**Kick-off: full-size humanoid robot for warehouse work**

We will build a walking, two-armed, full-size electric humanoid robot with five-fingered hands. Our customers run warehouses laid out for people and won't rebuild their racks or aisles. Each robot is made to order and fitted to one customer's site. Plan for 50 a year. Our own technicians build and repair them.

**Work**
- Lift, carry and hold totes of 15 kg in two hands. Tote handles are 500 to 1,400 mm above the floor, and the load may be out at arm's length.
- Reach at least 700 mm from shoulder joint to fingertip.

**Size and mass**
- Standing height 1,750 mm.
- At most 700 mm wide with arms hanging, to pass between racks.
- Mass 70 kg.

**Power**
- 48 V on board, 500 W average draw, 2 hours on a charge.
- One technician changes the battery with hand tools.

**Surroundings**
- Level, dry indoor floors, 5 to 40 °C, with cardboard dust.
- No cable outside the body that could catch on a rack.

**Safety and handling**
- A bystander can stop the robot from behind. It must not drop onto anyone or let go of its load when stopped.
- A person caught by a limb can be freed with the motors dead, even if the battery is flat.
- For service it hangs from our workshop gantry by two M8 eye bolts.

Processes and suppliers are open. Please come back with a layout, the loads on every joint, and a plain list of what the design doesn't meet.

## Design

**What the joints must carry**

A first part-by-part estimate gives 80 kg, not 70, so I size for 80 + 15 = 95 kg, or 932 N.

- *One foot:* the ankle should hold this weight 70 mm ahead of its axis (932 × 0.07 = 65 N m) or 45 mm to the side (42 N m).
- *One hip:* about 75 kg hangs some 130 mm inward of the standing hip: 75 × 9.81 × 0.13 = 96 N m.
- *Low tote:* with shanks leaning 5°, thighs 25° and trunk 50°, hanging hands grip at about 480 mm, ahead of the knees. Arms and tote (33 kg, 426 mm ahead of the hips) and trunk, head and pelvis (23 kg, about 270 mm) load each hip with (33 × 0.426 + 23 × 0.27) × 9.81 / 2 = 99 N m. A tote 100 mm further ahead takes that to the drive's 110, so longer low reaches are still to be worked out.
- *Arm's length:* 7.5 kg a hand, 667 mm from the shoulder, is 49 N m. The arm itself adds about 22.

**Where the leg motors go**

| Choice | Taken | Alternative | Why it loses |
|---|---|---|---|
| Knee | Drive 150 mm below the hip, with crank and rod | Same drive on the knee axis, 390 mm down | Its 2 kg of bought parts add 2 × (0.39² − 0.15²) = 0.26 kg m² to every leg swing |
| Ankle | Two 80 mm drives in the calf, working together through rods | One drive on each axis at the ankle | 65 and 42 N m both exceed an 80 mm drive's 33, so two 100 mm drives: 2.3 kg of bought parts at the foot instead of 1.3 kg in the calf |
| Hip roll, hip pitch and knee gearing | Planetary, 48:1 | Strain wave, 120:1, as in the smaller drives | The foot's impact would meet the rotor's inertia × 14,400 instead of × 2,304 |

**One drive family, four sizes**

The 29 body axes are moved by 29 hollow drives, each with motor, reducer, crossed-roller bearing, brake, two encoders and driver board. Rated torque is motor × ratio × efficiency, for example 2.6 × 48 × 0.88 = 110 N m.

| Drive | Count | Rated / peak, N m | Hardest steady case, N m |
|---|---|---|---|
| 120 mm | 6: hip roll, hip pitch, knee | 110 / 200 | hip roll 96, hip pitch 99 |
| 100 mm | 9: waist, hip yaw, shoulder pitch and roll, elbow | 75 / 117 | shoulder 71, elbow 37 |
| 80 mm | 6: arm twist, ankle pairs | 33 / 60 | arm twist 37 |
| 64 mm | 8: forearm twist, wrist, neck | 21 / 37 | wrist pitch 19 |

Arm twist falls short in one posture: upper arm level, forearm bent square to the side and also level. The next size would cure that, but it adds 0.5 kg of bought parts and 20 mm of drive diameter to each upper arm. The 80 mm drive stays drawn until you choose between it, with that posture barred, and the larger one.

The arms' bearings have room. With the arm held out sideways, the shoulder's bearing takes about 85 N m of tilt out of 290. The forearm's takes about 26 out of 60. The hip yaw's would take √(200² + 200²) = 283 out of 290 if hip roll and pitch peaked together, so the controller must cap the two or the bearing must grow.

I still owe the steady loads on knee, hip yaw, waist, neck, forearm twist and wrist deviation.

**Knee and ankle linkages**

Knee crank and lever are both 55 mm and form a parallelogram. Set at 115° with the leg straight, they keep a lever of 55 × cos 65° = 23.2 mm at both 0 and 130° of bend. Peak torque then puts 200 / 0.0232 × 243/240 = 8.7 kN in the slightly slanted rod. Its M12 rod ends hold 24 kN. The 15 mm rod is weakest where it is tapped: 8,700 / 64 mm² = 136 MPa. The thread's notch can take that past the 150 at which the alloy lasts, so the rod must be thickened unless a fatigue sum clears it. The crank pin is held on both sides of the ball, so it isn't a cantilever.

The ankle's cranks are 57 mm and its horns 60 mm. Moving together, they give 2 × 33 × 60/57 = 69 N m of pitch. Moving in opposition, with the balls 74 mm apart, they give 43 N m of roll. Each figure holds only while the other axis is idle. The foot turns on a steel cross in PTFE-lined bushes that run dry. At push-off one bush bears (1,025 + 1,158) / 2 = 1.09 kN on about 78 mm², or 14 MPa. That is near what such bushes last at, so they are wear parts that press out.

**Trunk, arms and hands**

Two 6 mm plates, 102 mm apart, form the torso with the waist plate, shoulder rings and neck deck as rungs. The shoulder drives lie back to back with 76 mm between them for cables, which keeps the shoulder axes 406 mm apart. The upper arm is a flanged channel.

Each hand has six worm-geared finger drives. Four fingers hooked round a handle share 74 N. At the middle joint, 38 mm out, that is 0.7 N m each against 1.2 rated. The worms hold without power.

**Pieces and processes for fifty sets a year**

| Family | Material | Process | What it asks of the shape |
|---|---|---|---|
| Limb frames, brackets, torso rungs | 7075-T6 | Milled from block | Rounded pockets, reached from a few sides |
| Torso plates, neck column | 6061-T6 | Milled; column turned, then drilled | Flat plates, dowelled to the rungs |
| Drive housings, shields, caps | 7075-T6 | Turned, then drilled | Round bodies, bolt circles |
| Rotor shafts, pins, trunnions | 42CrMo4 | Turned, journals ground | Plain journals |
| Cranks, ankle cross | 42CrMo4 | Milled, running faces ground where needed | Open profiles |
| Covers, palms, fingers | PA12 | Nylon powder printing, paint | 3 mm walls on most body covers, built-in screw bosses |
| Soles, grip pads | NR, NBR | Cut from sheet | Flat outlines |

Moulding would need a tool for each of dozens of curved covers, for fifty sets a year. Printing needs none, and left and right can differ freely.

Motors, reducers, brakes, bearings, rod ends, finger drives, cameras, computer and battery are bought.

**Cables inside the joints**

Power, CAN and brake-release cores run from drive to drive through a 15 mm bore, or 9.5 mm in the smallest drive. Each driver board's tail is tied to a bridge so that twist doesn't reach the solder. Most tails plug into the next drive's cap from outside. The head camera's lead passes beside the neck drives with its plugs on.

**Stopping and freeing**

The stop button is on the back. It tells the computer to set both feet down, and a contactor cuts motor power 1.5 s later whatever the computer does. The spring brakes then close. At the knee they hold 5 × 48 = 240 N m before gear losses. Two hold-to-run buttons release either arms and neck, or legs and waist. A socket beside them takes an outside supply if the battery is flat. Legs may only be released with the robot lying down or hung up. On a standing robot their button would drop 80 kg, so its line runs through two contacts side by side, one of which must be closed. A tilt switch on the power board closes beyond 65° of lean. A trunk stooping at 50° for a low tote doesn't reach that, but the hips could bend it further, so the controller must stop a standing robot's trunk at 55°. The other contact sits in the hoist's hook, closes only under the robot's weight and plugs into a second socket beside the buttons. Our workshop gantry needs such a hook. Each site needs a 48 V supply for the first socket, and a mobile hoist with the same hook to free someone caught by a standing robot's leg.

**Assembly and service**

Drives are built and run in at the bench. The pelvis comes first, with the leg feeds threaded while it is open. Then come the hip drives, the legs as units, their covers, the torso, the arms from the shoulder outward, and the head. The 5.6 kg battery slides on two pins into a plug-in dock. Four cover screws, the plugs of the cover's leads and four M5 screws free it.

**Check against the brief**

| Target | Verdict |
|---|---|
| 50 a year | Not shown: no frame or cover needs a mould, only the boots of the bought bus plugs, but machine, printing and assembly hours must be added up |
| 15 kg in two hands | Missed in one posture: arm twist needs 37 N m of 33 rated. By estimated weights the shoulder has only 4 N m to spare and wrist pitch 2: not shown until an arm is weighed, and lightened if need be. May loaded arms keep out of that posture, or is the next drive size, which also loads the shoulder, worth over 0.5 kg an arm? |
| Handles at 500 to 1,400 mm | Met by geometry, from about 480 mm; hip loads in longer low reaches to be worked out, balance to be tested |
| Reach 700 mm | Met: 775 mm |
| Height 1,750 mm | Met in the normal stance; 1,756 with straight legs |
| Width 700 mm | Met: about 580 mm, with the arms 5° out to clear the thighs |
| Mass 70 kg | **Missed: about 80 kg estimated.** The hips need their drives and the two hours their battery, so 10 kg won't come off cheaply: may it weigh 80? The parts still to come must be added to the estimate, as ankle roll has only 1 N m to spare and ankle pitch 4. |
| 48 V, 500 W, 2 h | 48 × 24 Ah = 1,150 Wh, or 2.3 h when new. Aged to 80% it gives 1.8 h, so the pack must be replaced sooner or start larger; real draw to be tested |
| Battery change | Met: eight screws and the cover's plugs, one person |
| 5 to 40 °C, dust | To be tested; two fans cool the trunk, but their inlets need dust filters. The arm driver boards run hot and need a better heat path |
| No outside cables | **Missed:** a few short lengths lie open at the joints, such as behind each knee. Soft covers that fold with the joint must close over them, and be tested for snagging and for room: a fully bent knee leaves hardly any, so it may have to stop short of 130° |
| Safe stop | To be tested: 1.5 s must be enough to set both feet down. If the computer fails in mid-step the robot can fall, so a second controller must be able to finish the step. Brakes hold the load: shoulder 1.2 × 120 = 144 N m against 71, wrist 0.32 × 120 = 38 against 19 |
| Freeing a person | **Missed for the hands:** the worms keep the fingers shut. Each finger drive needs a release worked by hand, without power, that can't slip under a tote; its room in the hand is to be worked out. Arms can be released, but sink, so a held tote must be propped first; legs and waist only with the robot lying or hung; the force needed to move them is to be tested |
| Two M8 eye bolts | Met with upright slings: 80 × 9.81 / 2 = 392 N a bolt, of 1.4 kN allowed. Slanted ones would bend the 30 mm posts, so the gantry needs a spreader bar to suit sockets 194 mm apart |

**Trade-offs and open points**

- The upper arm's frame bends an estimated 1.3° with the arm stretched and loaded.
- Full ankle roll isn't available near the ends of pitch.
- Limbs can meet each other or the trunk, so the controller must prevent it.
- Some close dowel pairs and the back shell's screw holes may not line up at the ends of their tolerances. Those dowel holes need closer tolerances, and the shell's holes more play.
- Thin tapered rims on some printed covers need a trial print.

The model that follows doesn't yet have the finger releases, the fans' filters, the arm boards' better heat path, the second controller or the covers over open cables. All must be in it before we release it for building.

design.py (build123d, millimetres) builds the pieces and their assembly, and ends with product, the parts list, where each made piece names the folder of its shop programs. Its other words: bodies: what moves as one, the first standing still; joins: how the copies of a body hold; joints: a tree, each at 0 in the pose drawn; loops: pins that close a linkage; couples: gears, screws, belts and cables; cables: drawn only; order: each copy with the way it comes from, and how far; show: about six seconds of the product at work; yearly: how many are made in a year; spec: the ratings, loads, sizes and flows of such a product; drives: what moves each axis; tools: tool points with their payload; balances: it walks, flies, swims or balances. Part 1 of 6:

FILE: design.py
import math
from collections import defaultdict
from dataclasses import dataclass
from functools import cache

from build123d import *


ADD, CUT, KEEP = Mode.ADD, Mode.SUBTRACT, Mode.INTERSECT
LEFT, RIGHT = 1, -1
SIDES = {LEFT: "left", RIGHT: "right"}
FAR = 400  # reach of a cut that goes right through


def polar(r, angle, centre=(0, 0)):
    return centre[0] + r * math.cos(math.radians(angle)), centre[1] + r * math.sin(math.radians(angle))


def circle_of(d, angles):
    return [polar(d / 2, a) for a in angles]


def paired(*spots):
    """The spots, then their mirror images in reverse: half an outline becomes a whole one."""
    return [*spots, *((-u, *rest) for u, *rest in reversed(spots))]


def box(u0, u1, v0, v1, r=0):
    """The corners of a rectangle."""
    return [(u, v, r) if r else (u, v) for u, v in ((u0, v0), (u1, v0), (u1, v1), (u0, v1))]


# ---------------------------------------------------------------- skeleton
# Limb pieces are drawn for the left side about their upper joint: +x outward, +y back, +z up.

ANKLE_Z, SHANK, THIGH = 68, 368, 390
HIP_X, HIP_Z = 102, 820
TRUNK_Y, WAIST_Z = 12, 1046
SHOULDER_X, SHOULDER_Z = 203, 1376
UPPER_ARM, FOREARM, WRIST, HAND_FLANGE = 260, 176, 74, 52
NECK_Y, NECK_Z = 4, 1570

STOOP = math.degrees(math.acos((HIP_Z - ANKLE_Z) / (THIGH + SHANK)))  # the standing leg's bend
AXES = ("hip yaw", "hip roll", "hip pitch", "knee", "ankle pitch", "ankle roll", "shoulder pitch", "shoulder roll", "arm twist", "elbow", "forearm twist", "wrist pitch", "wrist deviation")
POSE = {LEFT: dict(zip(AXES, (0, 0.5, STOOP, 2 * STOOP, STOOP, -0.5, -15, 6.5, 3, 56, -10, -2, -7))),
        RIGHT: dict(zip(AXES, (2, -1, 30, 47, 9, 1, -2, 4, 0, 14, 8, 3, 1)))}
RANGE = {"waist": (-90, 90), "neck yaw": (-70, 70), "neck pitch": (-25, 23),
         "hip yaw": (-45, 45), "hip roll": (-20, 45), "hip pitch": (-30, 90), "knee": (0, 130), "ankle pitch": (-45, 35), "ankle roll": (-20, 20),
         "shoulder pitch": (-60, 170), "shoulder roll": (-10, 130), "arm twist": (-90, 90), "elbow": (0, 115),
         "forearm twist": (-90, 90), "wrist pitch": (-60, 60), "wrist deviation": (-35, 35)}  # from the straight stance
# These are the controller's limits. Hip pitch, elbow and neck pitch end just short of where the covers would meet: the thigh comes level, for sitting and squatting.
# Where a limb could meet the trunk or another limb (the two hips near 30 of outward yaw), the controller's collision model stops it sooner.
# With the robot on its feet, the controller also stops the trunk's lean at 55: beyond 65 the tilt switch lets the legs' release button work.

# ---------------------------------------------------------------- screws and fits

PITCH = {2: 0.4, 2.5: 0.45, 3: 0.5, 4: 0.7, 5: 0.8, 6: 1, 8: 1.25, 12: 1.75}
CLEARANCE = {2: 2.4, 2.5: 2.9, 3: 3.4, 4: 4.5, 5: 5.5, 6: 6.6, 8: 9}
COUNTERBORE = {2: 4.4, 2.5: 4.8, 3: 6, 4: 8, 5: 9, 6: 10.5, 8: 14}
LEAD_IN, EDGE, SLIP, PRESS = 0.5, 0.3, 0.04, 0.02
TAP_LEAD = 1.5  # pitches at a tap's tip that cut no full thread
PRINT_PLAY, END_FLOAT, GRIND_STOCK = 0.3, 0.2, 0.2
JOURNAL_FIT, SEAT_PLAY, PIN_PLAY = 0.005, 0.02, 0.01  # a rotor bearing is tight on its k5 journal and slides into its masked seat; ground pins are g6
DOWEL, DOWEL_LENGTH, DOWEL_IN, DOWEL_FIT = 4, 10, 6, 0.012
# Every screw that goes into metal takes a medium-strength thread locker, which is not drawn

# ---------------------------------------------------------------- drives: all inside sizes


@dataclass(frozen=True)
class Core:
    """What drives of neighbouring sizes share: bearings, cable tube and encoder rings."""
    name: str
    bearing: str
    shaft: float
    seat: float
    width: float
    shaft_bore: float
    tube: float
    tube_bore: float
    magnet: float  # length of the rotor's encoder magnet
    seal: tuple  # outside and width of the seal on the rotor's shaft


@dataclass(frozen=True)
class Stage:
    """A brake with the driver board that stands on it."""
    name: str
    d: float
    circle: float
    screw: float
    screw_length: int
    brake: float
    hole: float
    room: float  # from the cap's end to the board's inner face
    port: float  # width of the bus plug
    socket: float  # height of its socket on the board
    lead: float  # the motor's three phases and thermistor pair, as a bundle
    tail: tuple  # pitch of the tail's pads; their holes for plus, minus and fused plus
    core: float  # thickness of the tail's power cores


@dataclass(frozen=True)
class Drive:
    """A hollow joint drive. Its output face is z = 0, its body lies below, and its cable port looks along -x."""
    d: int
    length: int
    gear: float  # length of the reducer
    nose: int  # the reducer's pilot in the link that carries it
    collar: int  # that link's thickness
    mount: tuple  # bolt circle, screw, screw length
    flange: int  # the output's diameter
    pilot: int
    plate: int  # thickness of the link on the output
    out: tuple  # bolt circle, screw, screw length
    stator: tuple  # outside, bore
    cap_screw: tuple
    core: Core
    stage: Stage
    ratio: int
    rating: tuple  # rated and peak N m, degrees a second
    teeth: tuple  # pitch diameter and face width of the fixed gear
    fall: float = 3  # of the cap's dome

    @property
    def pin(self):
        return self.out[1] - 1

    @property
    def cable_z(self):
        return self.board_z - BOARD - self.stage.socket / 2

    @property
    def board_z(self):
        return self.stage.room - self.length

    @property
    def shield_z(self):
        return self.board_z + SENSOR_ROOM + self.stage.brake

    @property
    def back_z(self):
        return self.shield_z + WEB

    @property
    def boss_z(self):
        return self.core.width + LIP - WEB - self.gear

    @property
    def out_grip(self):
        return self.plate / 2 - HEAD_SUNK

    @property
    def out_depth(self):
        return math.ceil(self.out[2] - self.out_grip + 0.5)

    @property
    def floor_z(self):
        return -self.out_depth - LIP

    @property
    def spline_z(self):
        return AIR_GAP + self.teeth[1] - self.gear

    @property
    def land_z(self):
        return -self.gear - SPIGOT

    @property
    def spigot(self):
        """The housing's pilot in the fixed gear."""
        return self.mount[0] - self.mount[1] - 2.5

    @property
    def port_z(self):
        return self.board_z - BOARD - self.stage.socket - END_FLOAT

    @property
    def mount_z(self):
        return -RUN_GAP - self.mount[1] - HEAD_SUNK

    @property
    def cap_room(self):
        return (self.mount[0] - COUNTERBORE[self.cap_screw[0]]) / 2 - 0.7

    @property
    def plug_x(self):
        return -min(self.d / 2 - 1, self.stage.d / 2 + PLUG_LENGTH)


RUN_GAP, HEAD_SUNK = 1, 0.3  # between a link and the next; a screw head under its face
WEB, LIP, SPIGOT, BOSS_WALL = 2.5, 1, 1.5, 2
BOARD, HEAVY_BOARD, SENSOR_ROOM, PLUG_LENGTH, PLUG_BEAD, LEAD_BUSH = 1.6, 2, 3.3, 15, 0.5, 1
WAVE_SPRING, BRAKE_PLATE, BRAKE_DISC, BRAKE_GAP = 1, 1, 1.2, 0.1
PILOT_HEIGHT, PIN_HEIGHT, AIR_GAP, MAGNET = 2.5, 3, 0.5, 3
CAP_SKIN, CAP_SEAT, CAP_CROWN, CAP_STEP = 2, 12, 0.55, 0.5  # the crown takes that share of the cap, and stands a step high
CAP_ANGLES, BOARD_ANGLES = (0, 120, 240), (0, 120, 240)
PHASE_ANGLE, BRAKE_ANGLE, TAIL_ANGLE = 60, 103, 300  # where the leads meet the board
BEND, BRIDGE, TIE, THIN_CORES = 3.1, (6, 2.2), (2.5, 0.9), 3  # least bending radius in diameters; width and thickness of the tail's bridge and tie; the signal cores side by side
SEAL, GROOVE = (2.5, 3), (1.5, 1.5)  # the lip seal, height and width; a cooling groove, width and depth
TUBE_END, CODE_GAP, CODE_DISC, MAGNET_GAP = 2, 2, 0.7, 3.7  # from the board: the cable tube, the code disc and its thickness, the rotor's magnet
CODE_TRACK, DUST_SHIELD, CUP_WALL = 7, 0.3, 1
ROTOR_SENSOR = 2.3  # from the shaft's outside to the rotor's angle chip, which lies over the inner part of its magnet ring

LARGE_CORE, SMALL_CORE = Core("large", "6704", 20, 27, 4, 17.8, 17, 15, 5, (26, 4)), Core("small", "6702", 15, 21, 4, 12.5, 11.5, 9.5, 3, (21, 3))
LEG_STAGE = Stage("large", 92, 82, 3, 16, 8, 18, 19, 23, 11, 6, (8.6, 4.4, 4.4, 3), 4)  # XT90
ARM_STAGE = Stage("medium", 64, 52, 3, 16, 8, 18, 15.5, 18, 8.4, 4, (5.4, 3, 3, 1.5), 3)  # XT60
WRIST_STAGE = Stage("small", 50, 42, 2, 14, 6, 12.5, 12, 12, 5.2, 3, (4.2, 1.5, 1.5, 1.5), 2)  # XT30
# Rated torque is the motor's times the ratio, at an efficiency of 0.88 in the planetary and 0.7 in the strain wave gears, and lies within the gear's limit for lasting load.
# Peak torque is the gear's limit, to which the driver holds the current: less than twice the rated current in every drive.
# A strain wave reducer is as long as its output's threads, its gear set and 0.5 of air: 8 + 17, 7 + 14 and 5 + 12.5 in sizes 25, 20 and 17.
D120 = Drive(120, 88, 30, 96, 10, (108, 5, 35), 72, 26, 12, (54, 6, 16), (98, 66), (3, 30), LARGE_CORE, LEG_STAGE, 48, (110, 200, 360), (90, 13), 4.5)
D100 = Drive(100, 80, 25.5, 80, 8, (90, 4, 30), 62, 24, 10, (46, 5, 12), (76, 48), (3, 25), LARGE_CORE, ARM_STAGE, -120, (75, 117, 240), (63.5, 7))
D80 = Drive(80, 70, 21.5, 64, 11, (72, 3, 25), 52, 22, 8, (40, 4, 10), (60, 36), (3, 25), LARGE_CORE, ARM_STAGE, -120, (33, 60, 320), (50.8, 6), 3.3)
D64 = Drive(64, 60, 18, 50, 6, (57, 2.5, 25), 43, 16, 8, (32, 3, 8), (50, 32), (2.5, 20), SMALL_CORE, WRIST_STAGE, -120, (21, 37, 320), (43.2, 5))
# Holes that lighten the two large drives: their diameter, their circle and the degrees between them.
ROTOR_HOLES, HOUSING_HOLES = {D120: (12, 40, 45), D100: (7, 30, 36)}, {D120: (6.5, 107.5, 10), D100: (7.5, 86.5, 15)}

# ---------------------------------------------------------------- frames: sizes under the covers


@dataclass(frozen=True)
class Angle:
    """An angle bracket on one drive's output (z = 0) whose upright carries the next drive, or bolts to its output."""
    parent: Drive
    child: Drive
    drop: float  # from the parent's output to the child's axis
    offset: float  # from the parent's axis to the child's output
    looks: str = "+x"  # the way of the child's output
    half: float = 0  # half its width, if that isn't the flange's
    on_output: bool = False

    @property
    def thick(self):
        return self.child.plate if self.on_output else self.child.collar

    @property
    def inner(self):
        """The upright's face toward the parent's axis."""
        return self.offset + (0 if self.on_output else RUN_GAP if self.looks == "-x" else -RUN_GAP - self.thick)


YAW_DROP, ROLL_BACK, PITCH_OUT = 90, 73, 37
SHOULDER_IN, SHOULDER_FRONT, ELBOW_DROP, ELBOW_OUT = 85, 41, 63, 33
WRIST_DROP, WRIST_OUT, NECK_DROP = 60, 30, 50
HIP_YAW_ANGLE = Angle(D100, D120, YAW_DROP, ROLL_BACK, "-x", 40)
HIP_ROLL_ANGLE = Angle(D120, D120, ROLL_BACK, PITCH_OUT)
SHOULDER_ANGLE = Angle(D100, D100, SHOULDER_IN, SHOULDER_FRONT)
ARM_ANGLE = Angle(D100, D80, -SHOULDER_FRONT, UPPER_ARM - ELBOW_DROP, half=31)
ELBOW_ANGLE = Angle(D80, D100, ELBOW_DROP, ELBOW_OUT, half=29.5)
FOREARM_ANGLE = Angle(D100, D64, -ELBOW_OUT, FOREARM - WRIST_DROP)
WRIST_ANGLE = Angle(D64, D64, WRIST_DROP, WRIST_OUT, half=20, on_output=True)
NECK_ANGLE = Angle(D64, D64, NECK_DROP, WRIST_OUT, half=20)
ARM_WAIST, FOREARM_WAIST = 28, 26  # half the width of these frames at their rings
ARM_FLANGE, ARM_FLANGES = 6, ((61, 112, 24), (112, 166, 7))  # the upper arm is a channel: its flanges' thickness; from, to and depth
# The hip yaw bracket is a channel: a web at each side runs from before the yaw screws to below the roll drive's upper ones, and a brow over that drive doubles the upright.
# With the robot's weight and 110 N m at the hip it bends 0.24 degrees and bears 110 MPa at the webs' ends, its worst notch, where the alloy lasts at 150.
YAW_NOSE, YAW_WEB, YAW_COVE, YAW_BROW, FLOOR_FILLET = 33, 7, 11, (10, 43), 3  # the brow's thickness, and how far its ends reach down
YAW_FILLET = 5  # between the channel and the upright
YAW_WEB_EDGE, YAW_WEB_ENDS = [(2, 15, 60), (34, 27, 60)], (-22, 44)  # it runs out so far along the base, and so far down the upright
PELVIS_RIB = 34, 46, 14
CABLE_WAY, CABLE_HOLE, GROMMET_BORE, CABLE_SLIT, YAW_CABLE_HOLE, FORK_WAY = 11, 16, 14, 5, 15, 7
YAW_CABLE_Z, WRIST_CABLE, FORK_CABLE = 18, (17, 12), (-39.5, 8)  # how far up the upright, and the hole's size

YAW_Z, YAW_PORT = HIP_Z + YAW_DROP, 60
WEB_Y, WEB_THICK, WEB_HALF, WEB_SCREWS = 55, 8, 42, (-34, 0, 34)
WEB_FOOT, WEB_TOP = YAW_Z + RUN_GAP + D100.collar, WAIST_Z - RUN_GAP - D100.collar
SHIELD_SCREWS, SEAT_SCREWS, SLEEVE_SCREWS, WING_SCREWS = paired((32, 980)), paired((32, 950)), paired((16, 1024)), [(60, TRUNK_Y + y) for y in (-55.5, 55.5)]
IMU, IMU_SCREWS = (40, 30, 12), [(-16, TRUNK_Y), (16, TRUNK_Y)]
WEB_DOWELS = (-17, 17)

KNEE_DRIVE_Z, KNEE_DRIVE_X = -150, 6
KNEE_ARM, KNEE_ARM_ANGLE = 55, 115  # crank and lever, from +y toward +z with the leg straight
KNEE_HUB, KNEE_AXLE, KNEE_BEARING, KNEE_SLOT, KNEE_EAR = 34, 20, (20, 42, 16), 14.5, 22.5
KNEE_WEB, KNEE_BOSS, KNEE_CRANK_GRIP, BALL_WASHER = 7, 18, 3.5, 1.2
CRANK_HUB, CRANK_BORE, CRANK_EYE, CRANK_CHEEK, CRANK_BUSH = 28, 20, 24, 6, (25, 28, 10)  # the bush: ISO 3547
PIN_HEAD, PIN_SHOULDER, ANKLE_SHOULDER, AXLE_HEAD, AXLE_WASHER, AXLE_RECESS = 1.5, 1, 1.5, 3, (8.4, 24, 2), 3
THIGH_PLATE, THIGH_RIB, POST_D, POST, POST_SPIGOT, POST_GRIPS = 12, 21, 18, 32, (10, 2), (8, 5.7)
OUTER_POSTS, INNER_POSTS = [(54, -119), (54, -181), (38, -228), (6, -264)], [(8, -232), (32, -262), (12, -298)]
THIGH_SCREWS = {"top": [(-44, -62)], "knee": [(-26, -322)], "rear": [(57, -136), (57, -164)], "cheek": [(-8, -322)]}
KNEE_DISC_SCREWS = circle_of(50, (0, 120, 240))
KNEE_CAP_SCREWS = [(v, u - THIGH) for u, v in KNEE_DISC_SCREWS]
SHANK_HALF, SHANK_PLATE = 27.5, 8
KNEE_BLOCK_SCREWS, KNEE_BLOCK_DOWELS = [polar(28, 50), polar(28, 180), polar(28, 310), (-16, -54)], [polar(28, 140), (0, -54)]
ANKLE_DRIVES = {LEFT: (-7, -110), RIGHT: (-7, -195)}  # y, z of the drive whose crank is on the outer, and on the inner side
ANKLE_PORTS = {LEFT: 0, RIGHT: 120}  # where their cable ports look, from +y toward +z
SHANK_CABLE, SHANK_HOLE = polar(50, ANKLE_PORTS[RIGHT], ANKLE_DRIVES[RIGHT]), (-33.5, -152.5)
ANKLE_CRANK, ANKLE_RISE, ANKLE_ARM, HORN, HORN_HALF = 57, 2, 9.5, (60, 10), 29  # the cranks rise so many degrees with the foot square to the shank
CRANK_ROOM, ROD_ROOM, ROD_WAY = 3, 1.5, [(33, -172), (21.5, -260), (50, -260), (50, -172)]  # round the outer crank's rod end; the relief under the long rod, and its outline
SHIN_POST, SHIN_POST_THREAD, SHIN_SCREWS = (-8, -272), (5, 11), [(-34, -66), (-8, -326)]
CALF_EDGE, CALF_SCREW = ANKLE_DRIVES[LEFT][0] + D80.d / 2, (SHANK_HALF + SHANK_PLATE / 2, -152)
TRUNNION, BUSH, BUSH_FLANGE, BUSH_BEND = 12, 14, (20, 1), 1  # flanged PTFE-lined bushes, ISO 3547; a chamfer on each seat clears the bend under the flange
CROSS_HALF, CROSS_HIGH, TOE_LUG_HALF = SHANK_HALF - BUSH_FLANGE[1] - END_FLOAT / 2, 24, 26
SOLE, FOOT_PLATE = 4, 8
FOOT_TOP = SOLE + FOOT_PLATE - ANKLE_Z
FOOT = paired((41, -155, 14), (53, -96, 60), (51, -10, 80), (43, 36, 80), (47, 126, 26))
TOE_LUG_SCREWS, HEEL_SCREWS = paired((18, -36)), paired((16, 36), (16, 54))
TOE_LUG_DOWELS, HEEL_DOWELS = paired((8, -36)), paired((23, 45))
SHOE_SCREWS, HEEL_COVER_SCREWS = paired((20, -116), (30, -84)), paired((16, 86))

FRAME_Y, FRAME_PLATE, DECK_Z, DECK = 51, 6, 1432, 8
SHOULDER_RING_X = SHOULDER_X - SHOULDER_IN - RUN_GAP - D100.collar / 2
WAIST_PLATE_SCREWS = [(x, WAIST_Z + D100.plate / 2) for x in (-48, -16, 16, 48)]
SHOULDER_RING_SCREWS = [(SHOULDER_RING_X, SHOULDER_Z + z) for z in (-38, 38)]
DECK_SCREWS = paired((30, DECK_Z + DECK / 2))
WAIST_PLATE_DOWELS, SHOULDER_RING_DOWELS, DECK_DOWELS = paired((32, WAIST_Z + D100.plate / 2)), [(SHOULDER_RING_X, SHOULDER_Z + z) for z in (-28, 28)], paired((18, DECK_Z + DECK / 2))
HOIST_POST, HOIST_POSTS = (13, 30), paired((97, TRUNK_Y))  # M8 sockets for the eye bolts of a hoist or a fall-arrest gantry
NECK_CABLE, CAMERA_CABLE, CAMERA_CLIP = (57, NECK_Y), (-46, 44), (-42, NECK_Y)  # two holes in the deck, and the clip on the head's frame
COLUMN_R, COLUMN_FLANGE, COLUMN_PORT = 36, (45, 6), (18, -51)
COLUMN_SCREWS, COLUMN_DOWELS, NECK_SLEEVE_SCREWS = (circle_of(81, angles) for angles in (range(45, 360, 90), (20, 200), (90, 270)))
CHEST_SCREWS, BACK_SCREWS = paired((56, 1108), (84, 1300), (36, 1412)), paired((42, 1100), (56, 1412))
BELT_SCREWS = {"-y": paired((50, 1070)), "+y": paired((30, 1070))}
BATTERY, BATTERY_Z, BATTERY_SCREWS = (190, 82, 200), 1250, paired((50, 1140), (50, 1360))
BATTERY_GAP, BATTERY_PIN, BATTERY_PINS = 4, (8, 24), paired((58, 1250))  # air between pack and frame; the pins that guide and carry it
DOCK_Z, DOCK_DEEP, DOCK_SCREWS = 1163, 16, paired((37, 1163))
RESISTOR, RESISTOR_X, FAN, FAN_HOLES, FANS = (18, 50, 16), 45, (40, 20), 32, paired((21, 128))
RESISTOR_SCREWS = [(RESISTOR_X, TRUNK_Y + y) for y in (-30, 30)]
COMPUTER, COMPUTER_Z, COMPUTER_SCREWS = (110, 62, 110), 1250, paired((44, 1206), (44, 1294))
POWER_BOARD, POWER_BOARD_Z, POWER_BOARD_HOLES, STANDOFF = (92, 100), 1170, paired((40, -44), (40, 44)), 8
CONTACTOR_Z, CONTACTOR_SCREWS = 1112, paired((27, 1112))
LAMP, LAMP_Z = (70, 12, 16), 1305
CAMERA, CAMERA_SCREWS, BELLY_CAMERA, BROW_CAMERA, CAMERA_TILT = (90, 25, 25), 45, (-85, 1245), (-84, 1677), 6

PACK_SCREWS = paired((24, 1134), (50, 1380))
HUB, DISC_SCREWS = 40, circle_of(69, (60, 180, 300))
ARM_SCREWS, FOREARM_SCREWS = [(70, -17), (70, 17), (172, 0)], [(88, -8), (88, 8), (-34, 0)]  # along and across the blade
HOOD_SCREWS, HOOD_FRONT_SCREWS, HIP_COVER_SCREWS, GAUNTLET_SCREWS = paired((22, 28)), paired((10, 23)), paired((24, 12)), paired((13, 13))  # across and up the upright
WRIST_RING, WRIST_WEB_TOP = WRIST_OUT - RUN_GAP - D64.collar, -D64.d / 2 - RUN_GAP
WRIST_WEB, WRIST_SCREWS = 14, {"-y": paired((10, -WRIST / 2)), "+y": [(8, -WRIST / 2)]}
HAND_SCREWS, HAND_PILOT, FORK_SCREWS = circle_of(40, (50, 130, 230, 310)), 20, [*paired((12, -22)), (0, 20)]
FORK_R, CHEEK_COVER, CHEEK_SCREWS = D64.flange / 2 + 1.5, 4.5, [(across, WRIST_DROP + up) for across, up in FORK_SCREWS]
HEAD_CHEEK_SCREWS, HEAD_PEGS = [(NECK_Y + y, 1613) for y in (-32, 0, 32)], [(NECK_Y + y, 1613) for y in (-16, 16)]

# ---------------------------------------------------------------- skins


@dataclass(frozen=True)
class Form:
    """An outer body. A row is z, x from, x to, y from, y to, and how much the front and the rear corners are cut in x and y."""
    rows: tuple
    soft: float = 0.5  # 0.5 is fully rounded, less leaves facets
    dome: float = 0  # height of the dome over the last row
    outer: float = 1  # share of the front cut that the outer corner takes


def even_sided(*rows):
    """Rows of a symmetric body, from z, half width, y from, y to and the corner cuts."""
    return tuple((z, -half, half, *rest) for z, half, *rest in rows)


WALL, SEAM = 3, 0.8
REBATE, PROUD, BOND = 1.2, 0.6, 0.1  # an inset panel's seat, its rise over the shell, and its glue line

HEAD = Form(even_sided((1490, 44, -107, 44, 20, 42, 24, 30), (1540, 65, -112, 68, 35, 56, 34, 40), (1590, 78, -115, 85, 42, 60, 42, 50),
                       (1635, 84, -116, 94, 44, 62, 47, 57), (1668, 84, -115, 93, 44, 62, 47, 57)), 0.45, 82)
NECK = Form(even_sided((1424, 96, -78, 85, 34, 30, 36, 28), (1450, 86, -68, 81, 40, 36, 36, 28), (1480, 66, -56, 65, 37, 33, 37, 35),
                       (1510, 54, -51, 56, 31, 30, 31, 31), (1535, 51, -49, 54, 30, 30, 30, 30), (1562, 50, -46, 54, 29, 29, 29, 29)))
TORSO = Form(even_sided((1088, 102, -80, 96, 30, 29, 26, 26), (1140, 108, -92, 98, 36, 42, 26, 26), (1210, 123, -105, 100, 48, 48, 30, 28),
                        (1265, 142, -116, 102, 54, 46, 36, 32), (1300, 146, -122, 102, 54, 46, 38, 34), (1350, 139, -113, 102, 46, 46, 34, 30),
                        (1405, 134, -96, 98, 44, 46, 32, 30), (1436, 132, -80, 90, 44, 40, 34, 32), (1456, 128, -50, 68, 40, 26, 36, 26), (1467, 108, -22, 42, 26, 12, 26, 12)), 0.35)
BELT = Form(even_sided((1040, 96, -76, 92, 36, 30, 24, 24), (1054, 105, -83, 98, 38, 32, 24, 24), (1072, 106, -83, 99, 36, 30, 25, 25), (1087, 105, -82, 99, 32, 28, 26, 26)), 0.25)
PACK = Form(even_sided((1098, 88, 20, 160, 16, 16, 20, 20), (1123, 106, 20, 186, 16, 16, 20, 20), (1220, 120, 20, 196, 16, 16, 24, 24),
                       (1340, 116, 20, 192, 16, 16, 24, 24), (1385, 100, 20, 174, 16, 16, 24, 24), (1410, 84, 20, 134, 16, 16, 20, 20)), 0.25)
WAIST = Form(even_sided((986, 104, -55, 84, 44, 26, 40, 26), (1015, 94, -58, 83, 36, 26, 32, 22), (1030, 84, -58, 82, 30, 24, 26, 20), (1039, 76, -57.5, 80, 22, 18, 20, 16)))
PELVIS = Form(even_sided((890, 160, -66, 96, 76, 50, 52, 46), (950, 161, -64, 98, 72, 46, 52, 46), (992, 160, -63, 96, 66, 44, 52, 46), (1040, 142, -62, 90, 44, 36, 46, 42)), 0.4)
THIGH_SKIN = Form(((-386, -54, 56, -47, 44, 22, 22, 12, 12), (-330, -60, 68, -68, 62, 31, 33, 18, 16), (-260, -71, 77, -84, 82, 38, 42, 30, 30),
                   (-190, -88, 79, -91, 86, 33, 33, 28, 26), (-120, -89, 79, -89, 84, 31, 31, 26, 24), (-50, -76, 77, -76, 76, 42, 36, 34, 34),
                   (0, -60, 74, -68, 64, 38, 32, 26, 26), (40, -50, 66, -62, 52, 30, 28, 22, 22)), 0.45, outer=0.6)
SHIN_SKIN = Form(((-356, -41, 41, -30, 40, 8, 8, 10, 10), (-300, -43, 43, -37, 54, 13, 13, 10, 10), (-240, -53, 53, -53, 60, 23, 23, 10, 10),
                  (-180, -63, 61, -64, 62, 32, 33, 12, 12), (-120, -62, 64, -65, 62, 35, 36, 14, 14), (-70, -55, 62, -59, 58, 29, 29, 14, 14), (-30, -52, 53, -49, 50, 23, 23, 14, 14)), 0.42)
SHOE = Form(even_sided((-58, 52, -154, 30, 16, 50, 10, 10), (-44, 51, -150, 30, 18, 50, 10, 10), (-26, 47, -120, 30, 20, 40, 10, 10),
                       (-12, 39, -84, 30, 18, 26, 10, 10), (-5, 30, -58, 30, 12, 14, 8, 8)), 0.4)
ARM_SKIN = Form(((-198, -48, 52, -57, 52, 16, 18, 22, 21), (-170, -50, 60, -59, 57, 20, 22, 26, 26), (-110, -50, 63, -59, 58, 20, 22, 28, 28),
                 (-60, -44, 60, -60, 54, 18, 20, 24, 24), (-20, -40, 56, -69, 52, 14, 16, 20, 20)), 0.45)
PALM = Form(((-117, -14.5, 14.5, -42, 42, 6, 6, 6, 6), (-92, -16.5, 17, -43, 43, 8, 8, 8, 8), (-60, -19, 21, -39, 39, 11, 14, 11, 14),
             (-38, -25, 25, -30, 30, 14, 16, 14, 16), (-20, -29, 29, -29, 29, 17, 17, 17, 17), (0, -29, 29, -29, 29, 17, 17, 17, 17)), 0.45)

SHIELD = Form(even_sided((856, 24, -54, -8, 8, 10, 8, 8), (868, 34, -67, 0, 10, 10, 8, 8), (900, 43, -73, 0, 11, 10, 8, 8), (984, 63, -73, 0, 14, 11, 8, 8), (1002, 59, -66, 0, 13, 8, 8, 8)), 0.25)
KNEE_PAD = Form(even_sided((-104, 18, -68, -30, 6, 5, 5, 5), (-60, 25, -73, -30, 7, 5, 5, 5), (-15, 26, -72, -30, 7, 5, 5, 5), (26, 20, -63, -30, 6, 5, 5, 5)), 0.3)
HEEL = Form(even_sided((-56, 44, 63, 125, 8, 8, 18, 18), (-36, 43, 63, 122, 8, 8, 18, 18), (-18, 36, 63, 110, 8, 8, 16, 16), (-8, 22, 63, 90, 8, 8, 10, 10)), 0.45)


@dataclass(frozen=True)
class Inset:
    """A panel that lies in a rebate of a shell. Its corners are seen from azimuth degrees round from the front, toward +x."""
    form: Form
    azimuth: float
    corners: tuple
    start: float = 0  # how far out from the body's axis it begins
    lap: float = 0  # if given, the shell has a window under it, and the panel laps its edge by so much

    def on(self, side):
        return Inset(self.form, side * self.azimuth, tuple((side * u, *rest) for u, *rest in self.corners), self.start, self.lap)


FACE_SHIELD = Inset(HEAD, 90, ((-130, 1512), (-102, 1519, 20), (-61, 1544, 12), (-40, 1648, 16), (-4, 1680, 6), (-26, 1708, 10), (-63, 1712, 16), (-94, 1689, 6), (-130, 1689)), -FAR)
FACE_SEAT = Inset(HEAD, 90, (*FACE_SHIELD.corners[:6], (-66, 1712, 16), (-96, 1689, 6), FACE_SHIELD.corners[-1]), -FAR)  # eased over the brow, so that the shield slides on
EAR = Inset(HEAD, 90, ((-22, 1570, 3), (28, 1596, 8), (32, 1666, 5), (-18, 1640, 8)), lap=8)
EAR_TRIM = Inset(HEAD, 90, ((-19, 1596, 1), (-12, 1600, 1), (-11, 1634, 2), (12, 1646, 1), (12, 1653, 1), (-17, 1638, 4)))
CHEEK_FACET = Inset(HEAD, 90, ((-78, 1540, 3), (-64, 1548, 8), (-46, 1640, 4), (-72, 1630, 16)), 20)
BROW_SLOT = paired((40, 1655, 8), (49, 1672, 10), (48, 1691, 3))
JAW = [(-140, 1486), (-100, 1499, 60), (-48, 1522, 100), (14, 1556, 100), (120, 1582), (120, 1400), (-140, 1400)]
HEAD_SPLIT, HELMET_SCREWS, NAPE_SCREWS = 38, paired((26, 1632)), paired((24, 1644))

CHEST_PLATE = Inset(TORSO, 0, tuple(paired((60, 1322, 40), (100, 1332, 12), (76, 1400, 12))))
LIGHT_BAR = Inset(TORSO, 0, tuple(paired((42, 1297, 1), (32, 1310, 2))), lap=3)
BELLY_FRAME = Inset(TORSO, 0, tuple(paired((71, 1080), (54, 1099), (49, 1262, 14))))
BELLY_BEZEL = Inset(TORSO, 0, tuple(paired((77, 1080), (58.5, 1101), (53.5, 1267, 18))))
BELLY_PANEL = tuple(paired((51, 1099, 2), (47, 1227, 9)))
FLANK = Inset(TORSO, 55, ((6, 1080), (103, 1080), (112, 1200, 200), (124, 1274, 3), (102, 1280, 2), (90, 1258, 2), (20, 1252, 6), (-4, 1224, 6), (-2, 1160, 200)), 10)
FLANK_TRIM = Inset(TORSO, 55, ((-6, 1080), (4.5, 1080), (-3.5, 1160, 200), (-5.5, 1225, 6), (19, 1253.5, 6), (89, 1259.5, 2), (98, 1276, 2), (12, 1275, 6), (-17, 1234, 6), (-14, 1160, 200)))
FLANK_RIBS = range(1108, 1230, 20)
ARMHOLE = Inset(TORSO, 90, ((-76, 1420, 12), (-85, 1372, 40), (-78, 1310, 30), (-24, 1280, 30), (10, 1281, 2), (10, 1459, 2), (-14, 1459, 20)), 60)  # on the chest shell only
ARMHOLE_OPENING = ((-66, 1396, 14), (-68, 1322, 30), (-22, 1291, 30), (50, 1293, 30), (78, 1334, 30), (78, 1426, 12), (44, 1444, 20), (-10, 1444, 20))
TORSO_SPLIT = [(-FAR, 1000), (70, 1000), (70, 1380), (TRUNK_Y, 1380), (TRUNK_Y, 1500), (-FAR, 1500)]
COLLAR, BELT_ROOM, BELT_HOLE = 4, paired((58, -72, 10), (91, -42, 10), (91, 66, 10), (70, 88, 10)), 148
BELT_ARCH = paired((56, 1038), (40, 1047, 12))
PACK_PORT, STOP_BUTTON, RELEASE_PORTS = (60, 128), (168, 1378), [(x, 115) for x in (-67, -33, 33, 67)]
# Two fans blow air in through the pack's floor. It passes the cells, then the computer, and leaves by the slot under the belly panel and through the belt
FAN_SLOTS, BELT_VENTS = [(0, 18), *paired((7.5, 17), (15, 10))], [*range(-18, 19, 9), *(side * x for side in SIDES for x in (42, 51, 60, 69))]
BELLY_VENT = paired((44, 1090, 1), (48, 1096, 1))

WING_FRONT = [(46, 890), (68, 992, 10), (120, 1036, 10), (FAR, 1036), (FAR, 880)]
WING_SIDE = [(-90, 896), (-20, 914, 40), (26, 923, 60), (56, 918, 40), (120, 916), (120, 1000), (40, 1034, 20), (-90, 1050)]
WING_SLOT = ((41, 1007, 3), (58, 990, 14), (94, 989, 6), (90, 1010, 10))
WING_SCOOP = Inset(PELVIS, 55, ((26, 1012, 3), (52, 984, 8), (102, 983, 3), (98, 1016, 3)))
SHIELD_RECESS = paired((20, 884, 6), (42, 990, 4))

THIGH_TOP = [(-FAR, -114), (-82, -114), (20, 3, 16), (FAR, 3), (FAR, 60), (-FAR, 60)]
THIGH_SPLIT = [(-FAR, -376), (6, -376), (6, -330), (46, -205, 80), (46, 60), (-FAR, 60)]
THIGH_REAR = [(-FAR, -343), (26, -343, 6), (46, -290, 60), (100, -205), (100, -134), (40, -90), (-FAR, -90)]
KNEE_NOTCH, KNEE_CLEAR = paired((28.5, -400), (28, -328, 8)), 43
THIGH_PANEL = Inset(THIGH_SKIN, 55, ((-35, -24, 8), (-51, -124, 200), (-54, -262, 16), (-18, -300, 30), (36, -318, 5), (74, -200, 80), (72, -60, 30), (52, -20, 10)))
THIGH_EDGE = ((7, -340, 2), (24, -340, 4), (43, -290, 40), (64, -240, 20), (56, -186, 1), (46, -226, 40))
THIGH_DIMPLE = Inset(THIGH_SKIN, -90, tuple(box(28, 36, -163, -153, 3.5)))
THIGH_TRIMS = {"outer": Inset(THIGH_SKIN, 90, THIGH_EDGE), "inner": Inset(THIGH_SKIN, 90, THIGH_EDGE).on(RIGHT)}
SHIN_SPLIT = [(-FAR, -352), (12, -352), (8, -316, 20), (10, -240, 80), (34, -170, 80), (28, -112, 60), (8, -58, 6), (-10, -33), (-FAR, -33)]
ANKLE_NOTCH, ANKLE_CLEAR = paired((20, -360), (13, -320, 3)), 23
CALF_PANEL = Inset(SHIN_SKIN, -50, ((-32, -80, 3), (-40, -180, 100), (-27, -308, 5), (-2, -304, 8), (20, -206, 200), (36, -120, 12)), lap=9)
CALF_TRIM = Inset(SHIN_SKIN, 90, ((-2, -62, 2), (7, -62, 2), (26, -113, 50), (31, -168, 1), (24, -160, 2), (14, -112, 50)))
CALF_SIDE, CALF_TOP = ((0, -80), (52, -80), (52, -140, 120), (36, -222), (0, -222)), -96
KNEE_CUSHION = Inset(KNEE_PAD, 0, tuple(paired((14, -100, 5), (22, -40, 120), (16, 22, 5))), 50)
KNEE_LIGHT = box(-4, 4, -58, -20, 3.5)
FASTENER_D, THIGH_FASTENERS, SHIN_FASTENERS = 13, [(20, 6, -16)], [(35, 2, -46), (0, 0, -305)]  # flush slotted heads on the shells: azimuth, across, height
TOE_SEAM, HEEL_WINDOW = Inset(SHOE, 0, tuple(box(-40, 2, -46, -45)), 100), Inset(HEEL, 90, ((92, -51, 2), (114, -51, 2), (108, -30, 4), (92, -24, 4)), 10)
TOE_CAP = Inset(SHOE, 40, ((-96, -52, 2), (-4, -52, 2), (6, -34, 6), (-10, -20, 6), (-64, -20, 6)), 50)
SHOE_TRIM = Inset(SHOE, -90, ((122, -54, 1), (84, -54, 2), (70, -42, 20), (22, -30, 2), (22, -22, 2), (74, -33, 30)), 20)
SHOE_MOUTH, SHOE_SIDE = -50, [(-FAR, -56), (-74, -56), (-60, -44, 10), (-18, -34, 4), (-18, 0), (-FAR, 0)]

ARM_TOP = [(-FAR, -76), (-30, -72, 6), (-28, -24), (8, -24), (36, -32, 20), (70, -46), (70, 20), (-FAR, 20)]
ARM_PANEL = Inset(ARM_SKIN, 60, ((-35, -73, 6), (-32, -159, 8), (46, -170, 6), (44, -70, 6), (10, -58, 10)), lap=8)
ARM_LINER = Inset(ARM_SKIN, -40, ((46, -18), (43, -70, 20), (47, -134, 8), (2, -152, 20), (-46, -168, 6), (-46, -18)))
ARM_SLOT = Inset(ARM_SKIN, 60, ((30, -94, 2), (30, -138, 3), (37, -142, 2), (37, -100, 3)))
ARM_GUTTER = Inset(ARM_SKIN, ARM_LINER.azimuth, ((40, -62, 1), (47, -62, 1), (47, -82), (50, -134, 1), (40, -134, 1)))
ARM_VENT = ((-46, -114, 3), (-36, -142, 10), (2, -146, 3), (2, -114, 3))
ARM_SPLIT, ARM_END, ARM_CLEAR, ARM_TIES = 27, -196, 64, [(-34, -104), (44, -104)]
ARM_CROOK = [(-70, ARM_END + 10), (-20, ARM_END), (-70, ARM_END)]
DISC_D, DISC_HIGH, KNEE_CAP_D, KNEE_CAP_HIGH = 86, 11, 76, 7
HOOD_R, HOOD_BACK, HOOD_ROOT, SHOULDER_COLLAR = 55, 44, -68, (102, 7.5)
SHOULDER_CAP = [(-62, 40), (-62, 77, 4), (-44, 77, 10), (-10, 63, 20), (36, 58, 40), (62, 12, 2), (40, 12)]
FOREARM_D, FOREARM_TOP, FOREARM_EAR, FOREARM_SEAM = 98, -53, 49, -98
ELBOW_CROOK = [(-60, -94), (-36, -86, 20), (-20, -61), (-20, 0), (-60, 0)]  # the upper arm folds into it
ELBOW_PANEL = [(-26, 32, 8), (-26, -40, 8), (6, -66, 5), (26, -66, 5), (26, 32, 8)]
WRIST_R, CUFF_D, CUFF_TOP, GAUNTLET_HEM, GAUNTLET_ARCH = 35, 78, -34, 24, 76
WRIST_RIBS, WRIST_RIBS_TOP = range(3, 18, 3), 15 - WRIST  # round the lower barrel
TONGUE, TONGUE_PANEL = paired((18, -34, 12), (28, 60)), paired((12, -24, 7), (19, 42, 5))
BOSS_D, COVER_GRIP, PILOT = 10, 2.5, 2.3  # screw bosses of the covers; the pilot hole is for a 2.9 tapping screw

# ---------------------------------------------------------------- hand: the inside

KNUCKLE_Z, FINGER_PITCH, FINGER_HALF, PHALANX = -127, 20.5, 8.5, 38
FINGERS = {"index": (-1.5, 0, "long"), "middle": (-0.5, -3, "long"), "ring": (0.5, 0, "long"), "little": (1.5, 0, "short")}  # place, knuckle's drop, tip
TIPS = {"long": 45, "short": 36}
# A finger drive's round head holds a worm wheel of aluminium bronze, module 0.6, 27 teeth, 5 wide and 18 over all; the worm lies across above it, and the motor and its spur stages above that.
# One tooth alone would bear 150 N and 140 MPa at the rated 1.2 N m, and 310 N and 295 MPa at the peak of 2.5, against 400 at yield.
FINGER_MOTOR, MOTOR_BODY, MOTOR_NECK, MOTOR_SCREW_Z = (20, 10, 34), 14, 10, 17  # its width, its head's thickness and its length; its body's thickness
FINGER_HUB, KNUCKLE_KEY, KNUCKLE_R = 8.5, 5, 9
# A steel arm in each nylon ear takes the key's torque: at the peak, 100 MPa on the steel and 13 MPa on the nylon, without counting the glue.
KNUCKLE_ARM, KNUCKLE_ARM_THICK = ((0, 0, 6), (0, -8, 4)), 1.5
LINK_ROOT, LINK_END, FINGER_PIN, FINGER_LINK = (-11, -6), (3.5, 7), 2, (4.4, 2)
FINGER_FLEX, THUMB_FLEX, THUMB_SWING = 80, 80, 70  # the joints' own ranges; in an empty hand the thumb closes on the forefinger and the palm sooner
THUMB_SPREAD, THUMB_BENT = 50, 30
FINGER_PAD, TIP_FLAT, PALM_GRIP = (20, 8, 2), 6, (44, 40, 1.5)
THUMB_AT, THUMB_TURN, THUMB_KNUCKLE, THUMB_LEAN = (-17, -23, -42), 45, (-25, 0, -34), 2
SWIVEL_LEAD, THUMB_LEAD_Z, PALM_LANE = polar(FINGER_MOTOR[2] + 4, THUMB_TURN, THUMB_AT), -27, (-7, 7)  # the lane takes the cables past the thumb's drive
WRIST_PLUG, SOCKET_RIM = (5, 4), 0.6  # the plug's nose and the height of its body
HAND_BOARD, HAND_BOARD_Z, HAND_BOARD_HOLES = (56, 30), -74, [(-24.5, 0), (24.5, 0)]
PALM_PAD = Inset(PALM, -90, ((-34, -112, 4), (34, -112, 4), (34, -55, 5), (-33, -55, 5)))
KNUCKLE_GUARD = box(2, 40, -115, -104)
HAND_PLATE, HAND_SEAM = Inset(PALM, 90, ((-17, -6, 3), (-19, -58, 10), (0, -68, 14), (19, -58, 10), (17, -6, 3))), -31
HAND_FLUTES = [Inset(PALM, azimuth, tuple(box(u - 3, u + 3, -88, -46, 2.5))) for azimuth, u in ((40, -12), (140, 12))]
HAND_SIDE_SEAM = Inset(PALM, 0, tuple(box(7, 8, -102, -3)), -FAR)

# ---------------------------------------------------------------- sketches and features


def outline(corners, grow=0):
    """A polygon through (u, v) or (u, v, corner radius), grown all round by grow."""
    if sum(a[0] * b[1] - a[1] * b[0] for a, b in zip(corners, [*corners[1:], corners[0]])) < 0:
        corners = corners[::-1]
    points, turns = [Vector(c[0], c[1]) for c in corners], []
    for k, (p, corner) in enumerate(zip(points, corners)):
        a, b = (p - points[k - 1]).normalized(), (points[(k + 1) % len(points)] - p).normalized()
        turn = math.atan2(a.cross(b).Z, a.dot(b))
        p += Vector(a.Y + b.Y, -a.X - b.X) * (grow / (1 + a.dot(b)))
        r = max(corner[2] + grow * math.copysign(1, turn), 0) if len(corner) > 2 else 0
        leg = r * math.tan(abs(turn) / 2)
        turns.append([p - a * leg, p + (b - a).normalized() * (r / math.cos(turn / 2) - r), p + b * leg] if r else [p])
    edges = []
    for before, turn in zip([turns[-1], *turns], turns):
        if (turn[0] - before[-1]).length > 1e-6:
            edges.append(Edge.make_line(before[-1], turn[0]))
        if len(turn) > 1:
            edges.append(Edge.make_three_point_arc(*turn))
    return [Face(Wire(edges))]


def oblong(u0, u1, v0, v1, r=0):
    return outline(box(u0, u1, v0, v1, r))


def discs(d, *centres):
    return [Face(Wire.make_circle(d / 2, Plane((u, v, 0)))) for u, v in centres or [(0, 0)]]


def lobes(*circles):
    """The outline of a band laid anticlockwise round circles (u, v, radius); a negative radius is a hollow."""
    runs = []
    for (u0, v0, r0), (u1, v1, r1) in zip(circles, [*circles[1:], circles[0]]):
        out = math.degrees(math.atan2(v1 - v0, u1 - u0) - math.acos((r0 - r1) / math.hypot(u1 - u0, v1 - v0)))
        runs.append((out, polar(r0, out, (u0, v0)), polar(r1, out, (u1, v1))))
    edges = []
    for (u, v, r), before, run in zip(circles, [runs[-1], *runs], runs):
        sweep = (run[0] - before[0]) % math.copysign(360, r)
        edges += [Edge.make_three_point_arc(before[2], polar(r, before[0] + sweep / 2, (u, v)), run[1]), Edge.make_line(run[1], run[2])]
    return [Face(Wire(edges))]

def prisms(axis, start, end, sketch):
    """The sketch drawn out along "x" (sketched in y, z), "y" (in x, z), "z" (in x, y), or along the z of a Location."""
    plane = {"x": Plane.YZ, "y": Plane.XZ, "z": Plane.XY}[axis] if isinstance(axis, str) else Plane(axis)
    way = Vector(0, 1, 0) if isinstance(axis, str) and axis == "y" else plane.z_dir
    return [Solid.extrude(face.moved(Location(way * start) * plane.location), way * (end - start)) for face in sketch]


def pad(axis, start, end, sketch):
    add(prisms(axis, start, end, sketch))


def pocket(axis, start, end, sketch):
    add(prisms(axis, start, end, sketch), mode=CUT)


def trim(axis, start, end, sketch):
    add(prisms(axis, start, end, sketch), mode=KEEP)


def spun(profile, at=Location()):
    """The profile (radius, z) revolved about the z of a Location."""
    return Solid.revolve(outline(profile)[0].moved(Plane.XZ.location), 360, Axis.Z).moved(at)


def turned(profile, at=Location(), mode=ADD):
    add(spun(profile, at), mode=mode)


def ring(bore, d, z0, z1):
    return box(bore / 2, d / 2, z0, z1)


WAYS = {"+x": (1, 0, 0), "-x": (-1, 0, 0), "+y": (0, 1, 0), "-y": (0, -1, 0), "+z": (0, 0, 1), "-z": (0, 0, -1)}


def facing(way, x, y, z, clock=None):
    """A place whose z points that way and whose x points toward clock."""
    return Plane((x, y, z), x_dir=WAYS[clock or ("+y" if way[1] == "z" else "+z")], z_dir=WAYS[way]).location


def on_face(way, level, spots):
    """Places on the face that looks that way, from spots in its sketch coordinates."""
    return [facing(way, *{"x": (level, u, v), "y": (u, level, v), "z": (u, v, level)}[way[1]]) for u, v in spots]


def tapped(places, size, depth, through=False):
    """Threads from the places inward; a blind one is drilled three pitches deeper."""
    r, core, floor = size / 2, (size - PITCH[size]) / 2, depth + 3 * PITCH[size]
    profile = ring(0, size, -depth, 0) if through else [(0, 0), (r, 0), (r, -depth), (core, -depth), (core, -floor), (0, -floor)]
    add([spun(profile, at) for at in places], mode=CUT)


def dowel_holes(places, through=0):
    """Reamed seats from the places inward: through a plate of that thickness, or blind and drilled a little deeper."""
    r, core = DOWEL / 2, DOWEL / 2 - 0.1
    profile = ring(0, DOWEL, -through, 0) if through else [(0, 0), (r, 0), (r, -DOWEL_IN), (core, -DOWEL_IN), (core, -DOWEL_IN - 1.5), (0, -DOWEL_IN - 1.5)]
    add([spun(profile, at) for at in places], mode=CUT)


def screw_holes(places, size, grip, sunk=0):
    """Clearance holes through grip under the screw heads' seats, counterbored by sunk above them."""
    r, head = CLEARANCE[size] / 2, COUNTERBORE[size] / 2
    profile = [(0, -grip), (r, -grip), (r, 0), (head, 0), (head, sunk), (0, sunk)] if sunk else ring(0, 2 * r, -grip, 0)
    add([spun(profile, at) for at in places], mode=CUT)


def bores(places, d, depth, lead=0):
    """Round seats from the places inward, with a lead-in."""
    r = d / 2
    profile = [(0, 0), (r + lead, 0), (r, -lead), (r, -depth), (0, -depth)] if lead else ring(0, d, -depth, 0)
    add([spun(profile, at) for at in places], mode=CUT)


def handed(make):
    """For a piece that is drawn for the left side: its function takes the side, and mirrors it for the right."""
    @cache
    def either(side):
        if side == LEFT:
            return make()
        with BuildPart() as part:
            mirror(either(LEFT), Plane.YZ)
        return part.part
    return either


# ---------------------------------------------------------------- lofted bodies


def contour(row, soft, outer):
    """The closed curve of one row: an octagon with blended corners."""
    z, x0, x1, y0, y1, fx, fy, bx, by = row
    corners = [Vector(x, y, z) for x, y in ((x0 + bx, y1), (x0, y1 - by), (x0, y0 + fy), (x0 + fx, y0),
                                            (x1 - fx * outer, y0), (x1, y0 + fy * outer), (x1, y1 - by), (x1 - bx, y1))]
    poles = []
    for k, c in enumerate(corners):
        a, b = c + (corners[k - 1] - c) * soft, c + (corners[(k + 1) % 8] - c) * soft
        poles += [(corners[k - 1] + c) / 2, *(a * (1 - t) ** 2 + c * (2 * t * (1 - t)) + b * t ** 2 for t in (soft / 2, 0.5, 1 - soft / 2))]
    points = [(poles[k - 1] + p * 4 + poles[(k + 1) % len(poles)]) / 6 for k, p in enumerate(poles)]
    return Wire([Edge.make_spline(points, periodic=True, parameters=list(range(len(points) + 1)))])


def evened(rows, count):
    """Rows at even steps, on curves that pass through the given ones and never overshoot them."""
    steps = [math.hypot(b[0] - a[0], max(abs(v - u) for u, v in zip(a[1:5], b[1:5]))) for a, b in zip(rows, rows[1:])]
    rates = [[(v - u) / h for u, v in zip(a, b)] for a, b, h in zip(rows, rows[1:], steps)]
    slopes = [rates[0], *([2 * p * q / (p + q) if p * q > 0 else 0 for p, q in zip(a, b)] for a, b in zip(rates, rates[1:])), rates[-1]]
    out = []
    for i in range(count):
        s, k = i * sum(steps) / (count - 1), 0
        while k < len(steps) - 1 and s > steps[k]:
            s, k = s - steps[k], k + 1
        t, h = s / steps[k], steps[k]
        out.append([(1 + 2 * t) * (1 - t) ** 2 * a + t * (1 - t) ** 2 * h * p + t * t * (3 - 2 * t) * b + t * t * (t - 1) * h * q
                    for a, b, p, q in zip(rows[k], rows[k + 1], slopes[k], slopes[k + 1])])
    return out


@cache
def skin(form, depth=0):
    """The form's body, or what lies deeper than depth under its surface; that runs past the open ends."""
    rows, last = [], len(form.rows) - 1
    for k, row in enumerate(form.rows):
        a, b = form.rows[max(k - 1, 0)], form.rows[min(k + 1, last)]
        sides = [row[i] + depth * math.hypot(1, (b[i] - a[i]) / (b[0] - a[0])) * (1 if i % 2 else -1) for i in range(1, 5)]
        past = depth / 10 * ((k == last and not form.dome) - (k == 0))
        rows.append((row[0] + past, *sides, *(cut - depth * (2 - math.sqrt(2)) for cut in row[5:])))
    if form.dome:
        z, x0, x1, y0, y1, *cuts = rows[-1]
        x, y = (x0 + x1) / 2, (y0 + y1) / 2
        for f, rise in (polar(1, angle) for angle in range(11, 90, 11)):
            rows.append((z + (form.dome - depth) * rise, x + (x0 - x) * f, x + (x1 - x) * f, y + (y0 - y) * f, y + (y1 - y) * f, *(cut * f for cut in cuts)))
    return Solid.make_loft([contour(row, form.soft, form.outer) for row in evened(rows, min(2 * len(rows), 20))])


# ---------------------------------------------------------------- standard parts

CAP_HEADS = {2: (3.8, 1.5), 2.5: (4.5, 2), 3: (5.5, 2.5), 4: (7, 3), 5: (8.5, 4), 6: (10, 5)}  # ISO 4762: head, key
BUTTON_HEADS = {3: (5.7, 1.65, 2), 4: (7.6, 2.2, 2.5), 5: (9.5, 2.75, 3), 6: (10.5, 3.3, 4), 8: (14, 4.4, 5), 10: (17.5, 5.5, 6)}  # ISO 7380: head, height, key
PAN_HEADS = {2.2: (4.2, 1.8), 2.9: (5.5, 2.4)}


@dataclass(frozen=True)
class RodEnd:
    """A male rod end."""
    size: int
    head: float
    width: float
    ball: float
    ball_width: float
    length: float
    nut: tuple  # its ISO 4035 lock nut: across flats, height
    screw: tuple  # the button screw that keeps it on its pin

    @property
    def thread(self):
        """How far it is screwed into its rod."""
        return 1.5 * self.size

    @property
    def face(self):
        """Diameter of the ball's flat ends."""
        return self.size + 2


THIGH_ROD_END, KNEE_ROD_END = KNEE_ENDS = (RodEnd(12, 32, 12, 22.2, 16, 54, (18, 6), (8, 10)),) * 2  # ISO 12240-4, series K
CRANK_ROD_END, HORN_ROD_END = ANKLE_ENDS = RodEnd(8, 24, 6, 13, 8, 42, (13, 4), (5, 8)), RodEnd(8, 24, 6, 17.5, 16, 42, (13, 4), (5, 8))  # series E, and one with a wide ball


def make_cap_screw(size, length):
    head, key = CAP_HEADS[size]
    with BuildPart() as part:
        turned([(0, -length), (size / 2, -length), (size / 2, 0), (head / 2, 0), (head / 2, size), (0, size)])
        pocket("z", 0.45 * size, size, outline(circle_of(key / math.cos(math.pi / 6), range(0, 360, 60))))
    return part.part


def make_button_screw(size, length):
    head, height, key = BUTTON_HEADS[size]
    with BuildPart() as part:
        turned([(0, -length), (size / 2, -length), (size / 2, 0), (head / 2, 0), (head / 2, 0.3 * height), (0.65 * key, height), (0, height)])
        pocket("z", 0.3 * height, height, outline(circle_of(key / math.cos(math.pi / 6), range(0, 360, 60))))
    return part.part


def make_tapping_screw(size, length):
    head, height = PAN_HEADS[size]
    with BuildPart() as part:
        turned([(0, -length), (0.1 * size, -length), (size / 2, 0.8 * size - length), (size / 2, 0), (head / 2, 0), (head / 2, 0.6 * height), (head / 3, height), (0, height)])
        pocket("z", height / 2, height, oblong(-head / 4, head / 4, -0.3, 0.3) + oblong(-0.3, 0.3, -head / 4, head / 4))
    return part.part


def make_sleeve(bore, d, length):
    """Any plain ring that is bought: a spacer, a magnet ring, a pin (bore 0)."""
    with BuildPart() as part:
        turned(ring(bore, d, 0, length))
    return part.part


def make_dowel(d, length):
    """An m6 pin, tight in a reamed hole."""
    with BuildPart() as part:
        turned(ring(0, d + DOWEL_FIT, 0, length))
        chamfer(part.edges().filter_by(GeomType.CIRCLE), EDGE)
    return part.part


def make_bearing_ring(bore, d, width, inner, thin=False):
    split = bore + (0.5 if thin else 0.32) * (d - bore)
    with BuildPart() as part:
        turned(ring(bore, split, 0, width) if inner else ring(split + 0.4, d, 0, width))
        chamfer(part.edges().filter_by(GeomType.CIRCLE).group_by(SortBy.RADIUS)[0 if inner else -1], EDGE)
        if thin:
            with Locations((0, 0, width / 2)):
                Torus(split / 2, 0.12 * (d - bore) + SLIP * (not inner), mode=ADD if inner else CUT)
    return part.part


def make_rod_end_eye(end):
    with BuildPart() as part:
        Cylinder(end.head / 2, end.width)
        pad("x", end.head / 2 - 2, end.length, discs(end.size))
        Sphere(end.ball / 2 + SLIP, mode=CUT)
    return part.part


def make_rod_end_ball(end):
    with BuildPart() as part:
        Sphere(end.ball / 2)
        Cylinder(end.ball, end.ball_width, mode=KEEP)
        Cylinder(end.face / 2, end.ball_width)
        bores([facing("-z", 0, 0, -end.ball_width / 2)], end.size, end.ball_width, LEAD_IN)
    return part.part


def make_lock_nut(end):
    with BuildPart() as part:
        pad("z", 0, end.nut[1], outline(circle_of(end.nut[0] / math.cos(math.pi / 6), range(0, 360, 60))))
        Hole(end.size / 2)
    return part.part


def make_grommet(hole, wall, bore):
    """z = 0 is one face of the wall."""
    r, lip = hole / 2, hole / 2 + 1.5
    with BuildPart() as part:
        turned([(bore / 2, -LIP), (lip, -LIP), (lip, 0), (r, 0), (r, wall), (lip, wall), (lip, wall + LIP), (bore / 2, wall + LIP)])
    return part.part


def make_plain_bush(bore, d, length):
    with BuildPart() as part:
        turned(ring(bore, d + 2 * PRESS, 0, length))
        chamfer(part.edges().filter_by(GeomType.CIRCLE), LEAD_IN)
    return part.part


def make_flanged_bush(bore, d, length, flange):
    """Tight in a hole of d; z = 0 is the underside of its flange (diameter, height)."""
    with BuildPart() as part:
        turned(ring(bore, d + 2 * PRESS, -length, 0))
        turned(ring(bore, flange[0], 0, flange[1]))
    return part.part


def make_insert():
    with BuildPart() as part:
        turned(ring(4, 5, -8, 0))
    return part.part


def make_hoist_post():
    flats, high = HOIST_POST
    with BuildPart() as part:
        pad("z", 0, high, outline(circle_of(flats / math.cos(math.pi / 6), range(0, 360, 60))))
        pad("z", -DECK, 0, discs(8))
        tapped([facing("+z", 0, 0, high)], 8, 16, through=True)
    return part.part


# ---------------------------------------------------------------- drive pieces


def out_spots(drive):
    return circle_of(drive.out[0], (45, 90, 135, 225, 270, 315))


def pin_spots(drive):
    return circle_of(drive.out[0], (0, 180))


def mount_spots(drive):
    return circle_of(drive.mount[0], range(30, 360, 60))


def cap_spots(drive):
    return circle_of(drive.mount[0], CAP_ANGLES)


def board_spots(stage):
    return circle_of(stage.circle, BOARD_ANGLES)


def phase_spot(stage):
    return polar(stage.circle / 2, PHASE_ANGLE)


def phase_hole(stage):
    return {LEG_STAGE: 2, ARM_STAGE: 1.5, WRIST_STAGE: 0.7}[stage]


def phase_pads(stage):
    return [polar(k * (phase_hole(stage) + 3.1), PHASE_ANGLE + 90, phase_spot(stage)) for k in (-1, 0, 1)]


def tail_spot(stage, aside, inward=0):
    """The tail's three pads lie side by side at the board's rim."""
    return polar(aside * stage.tail[0], TAIL_ANGLE + 90, polar(stage.circle / 2 - 1 - inward, TAIL_ANGLE))


def rear_bearing_z(core):
    """From the end shield's outer face to the bearing."""
    return LIP + WAVE_SPRING + 2 * SPIGOT * (core is LARGE_CORE)


def rotor_span(drive):
    """From the rear bearing's inner face to the front one's."""
    return drive.shield_z + rear_bearing_z(drive.core) + drive.core.width, -drive.gear - WEB


def input_span(drive):
    return drive.boss_z + AIR_GAP, drive.floor_z - AIR_GAP
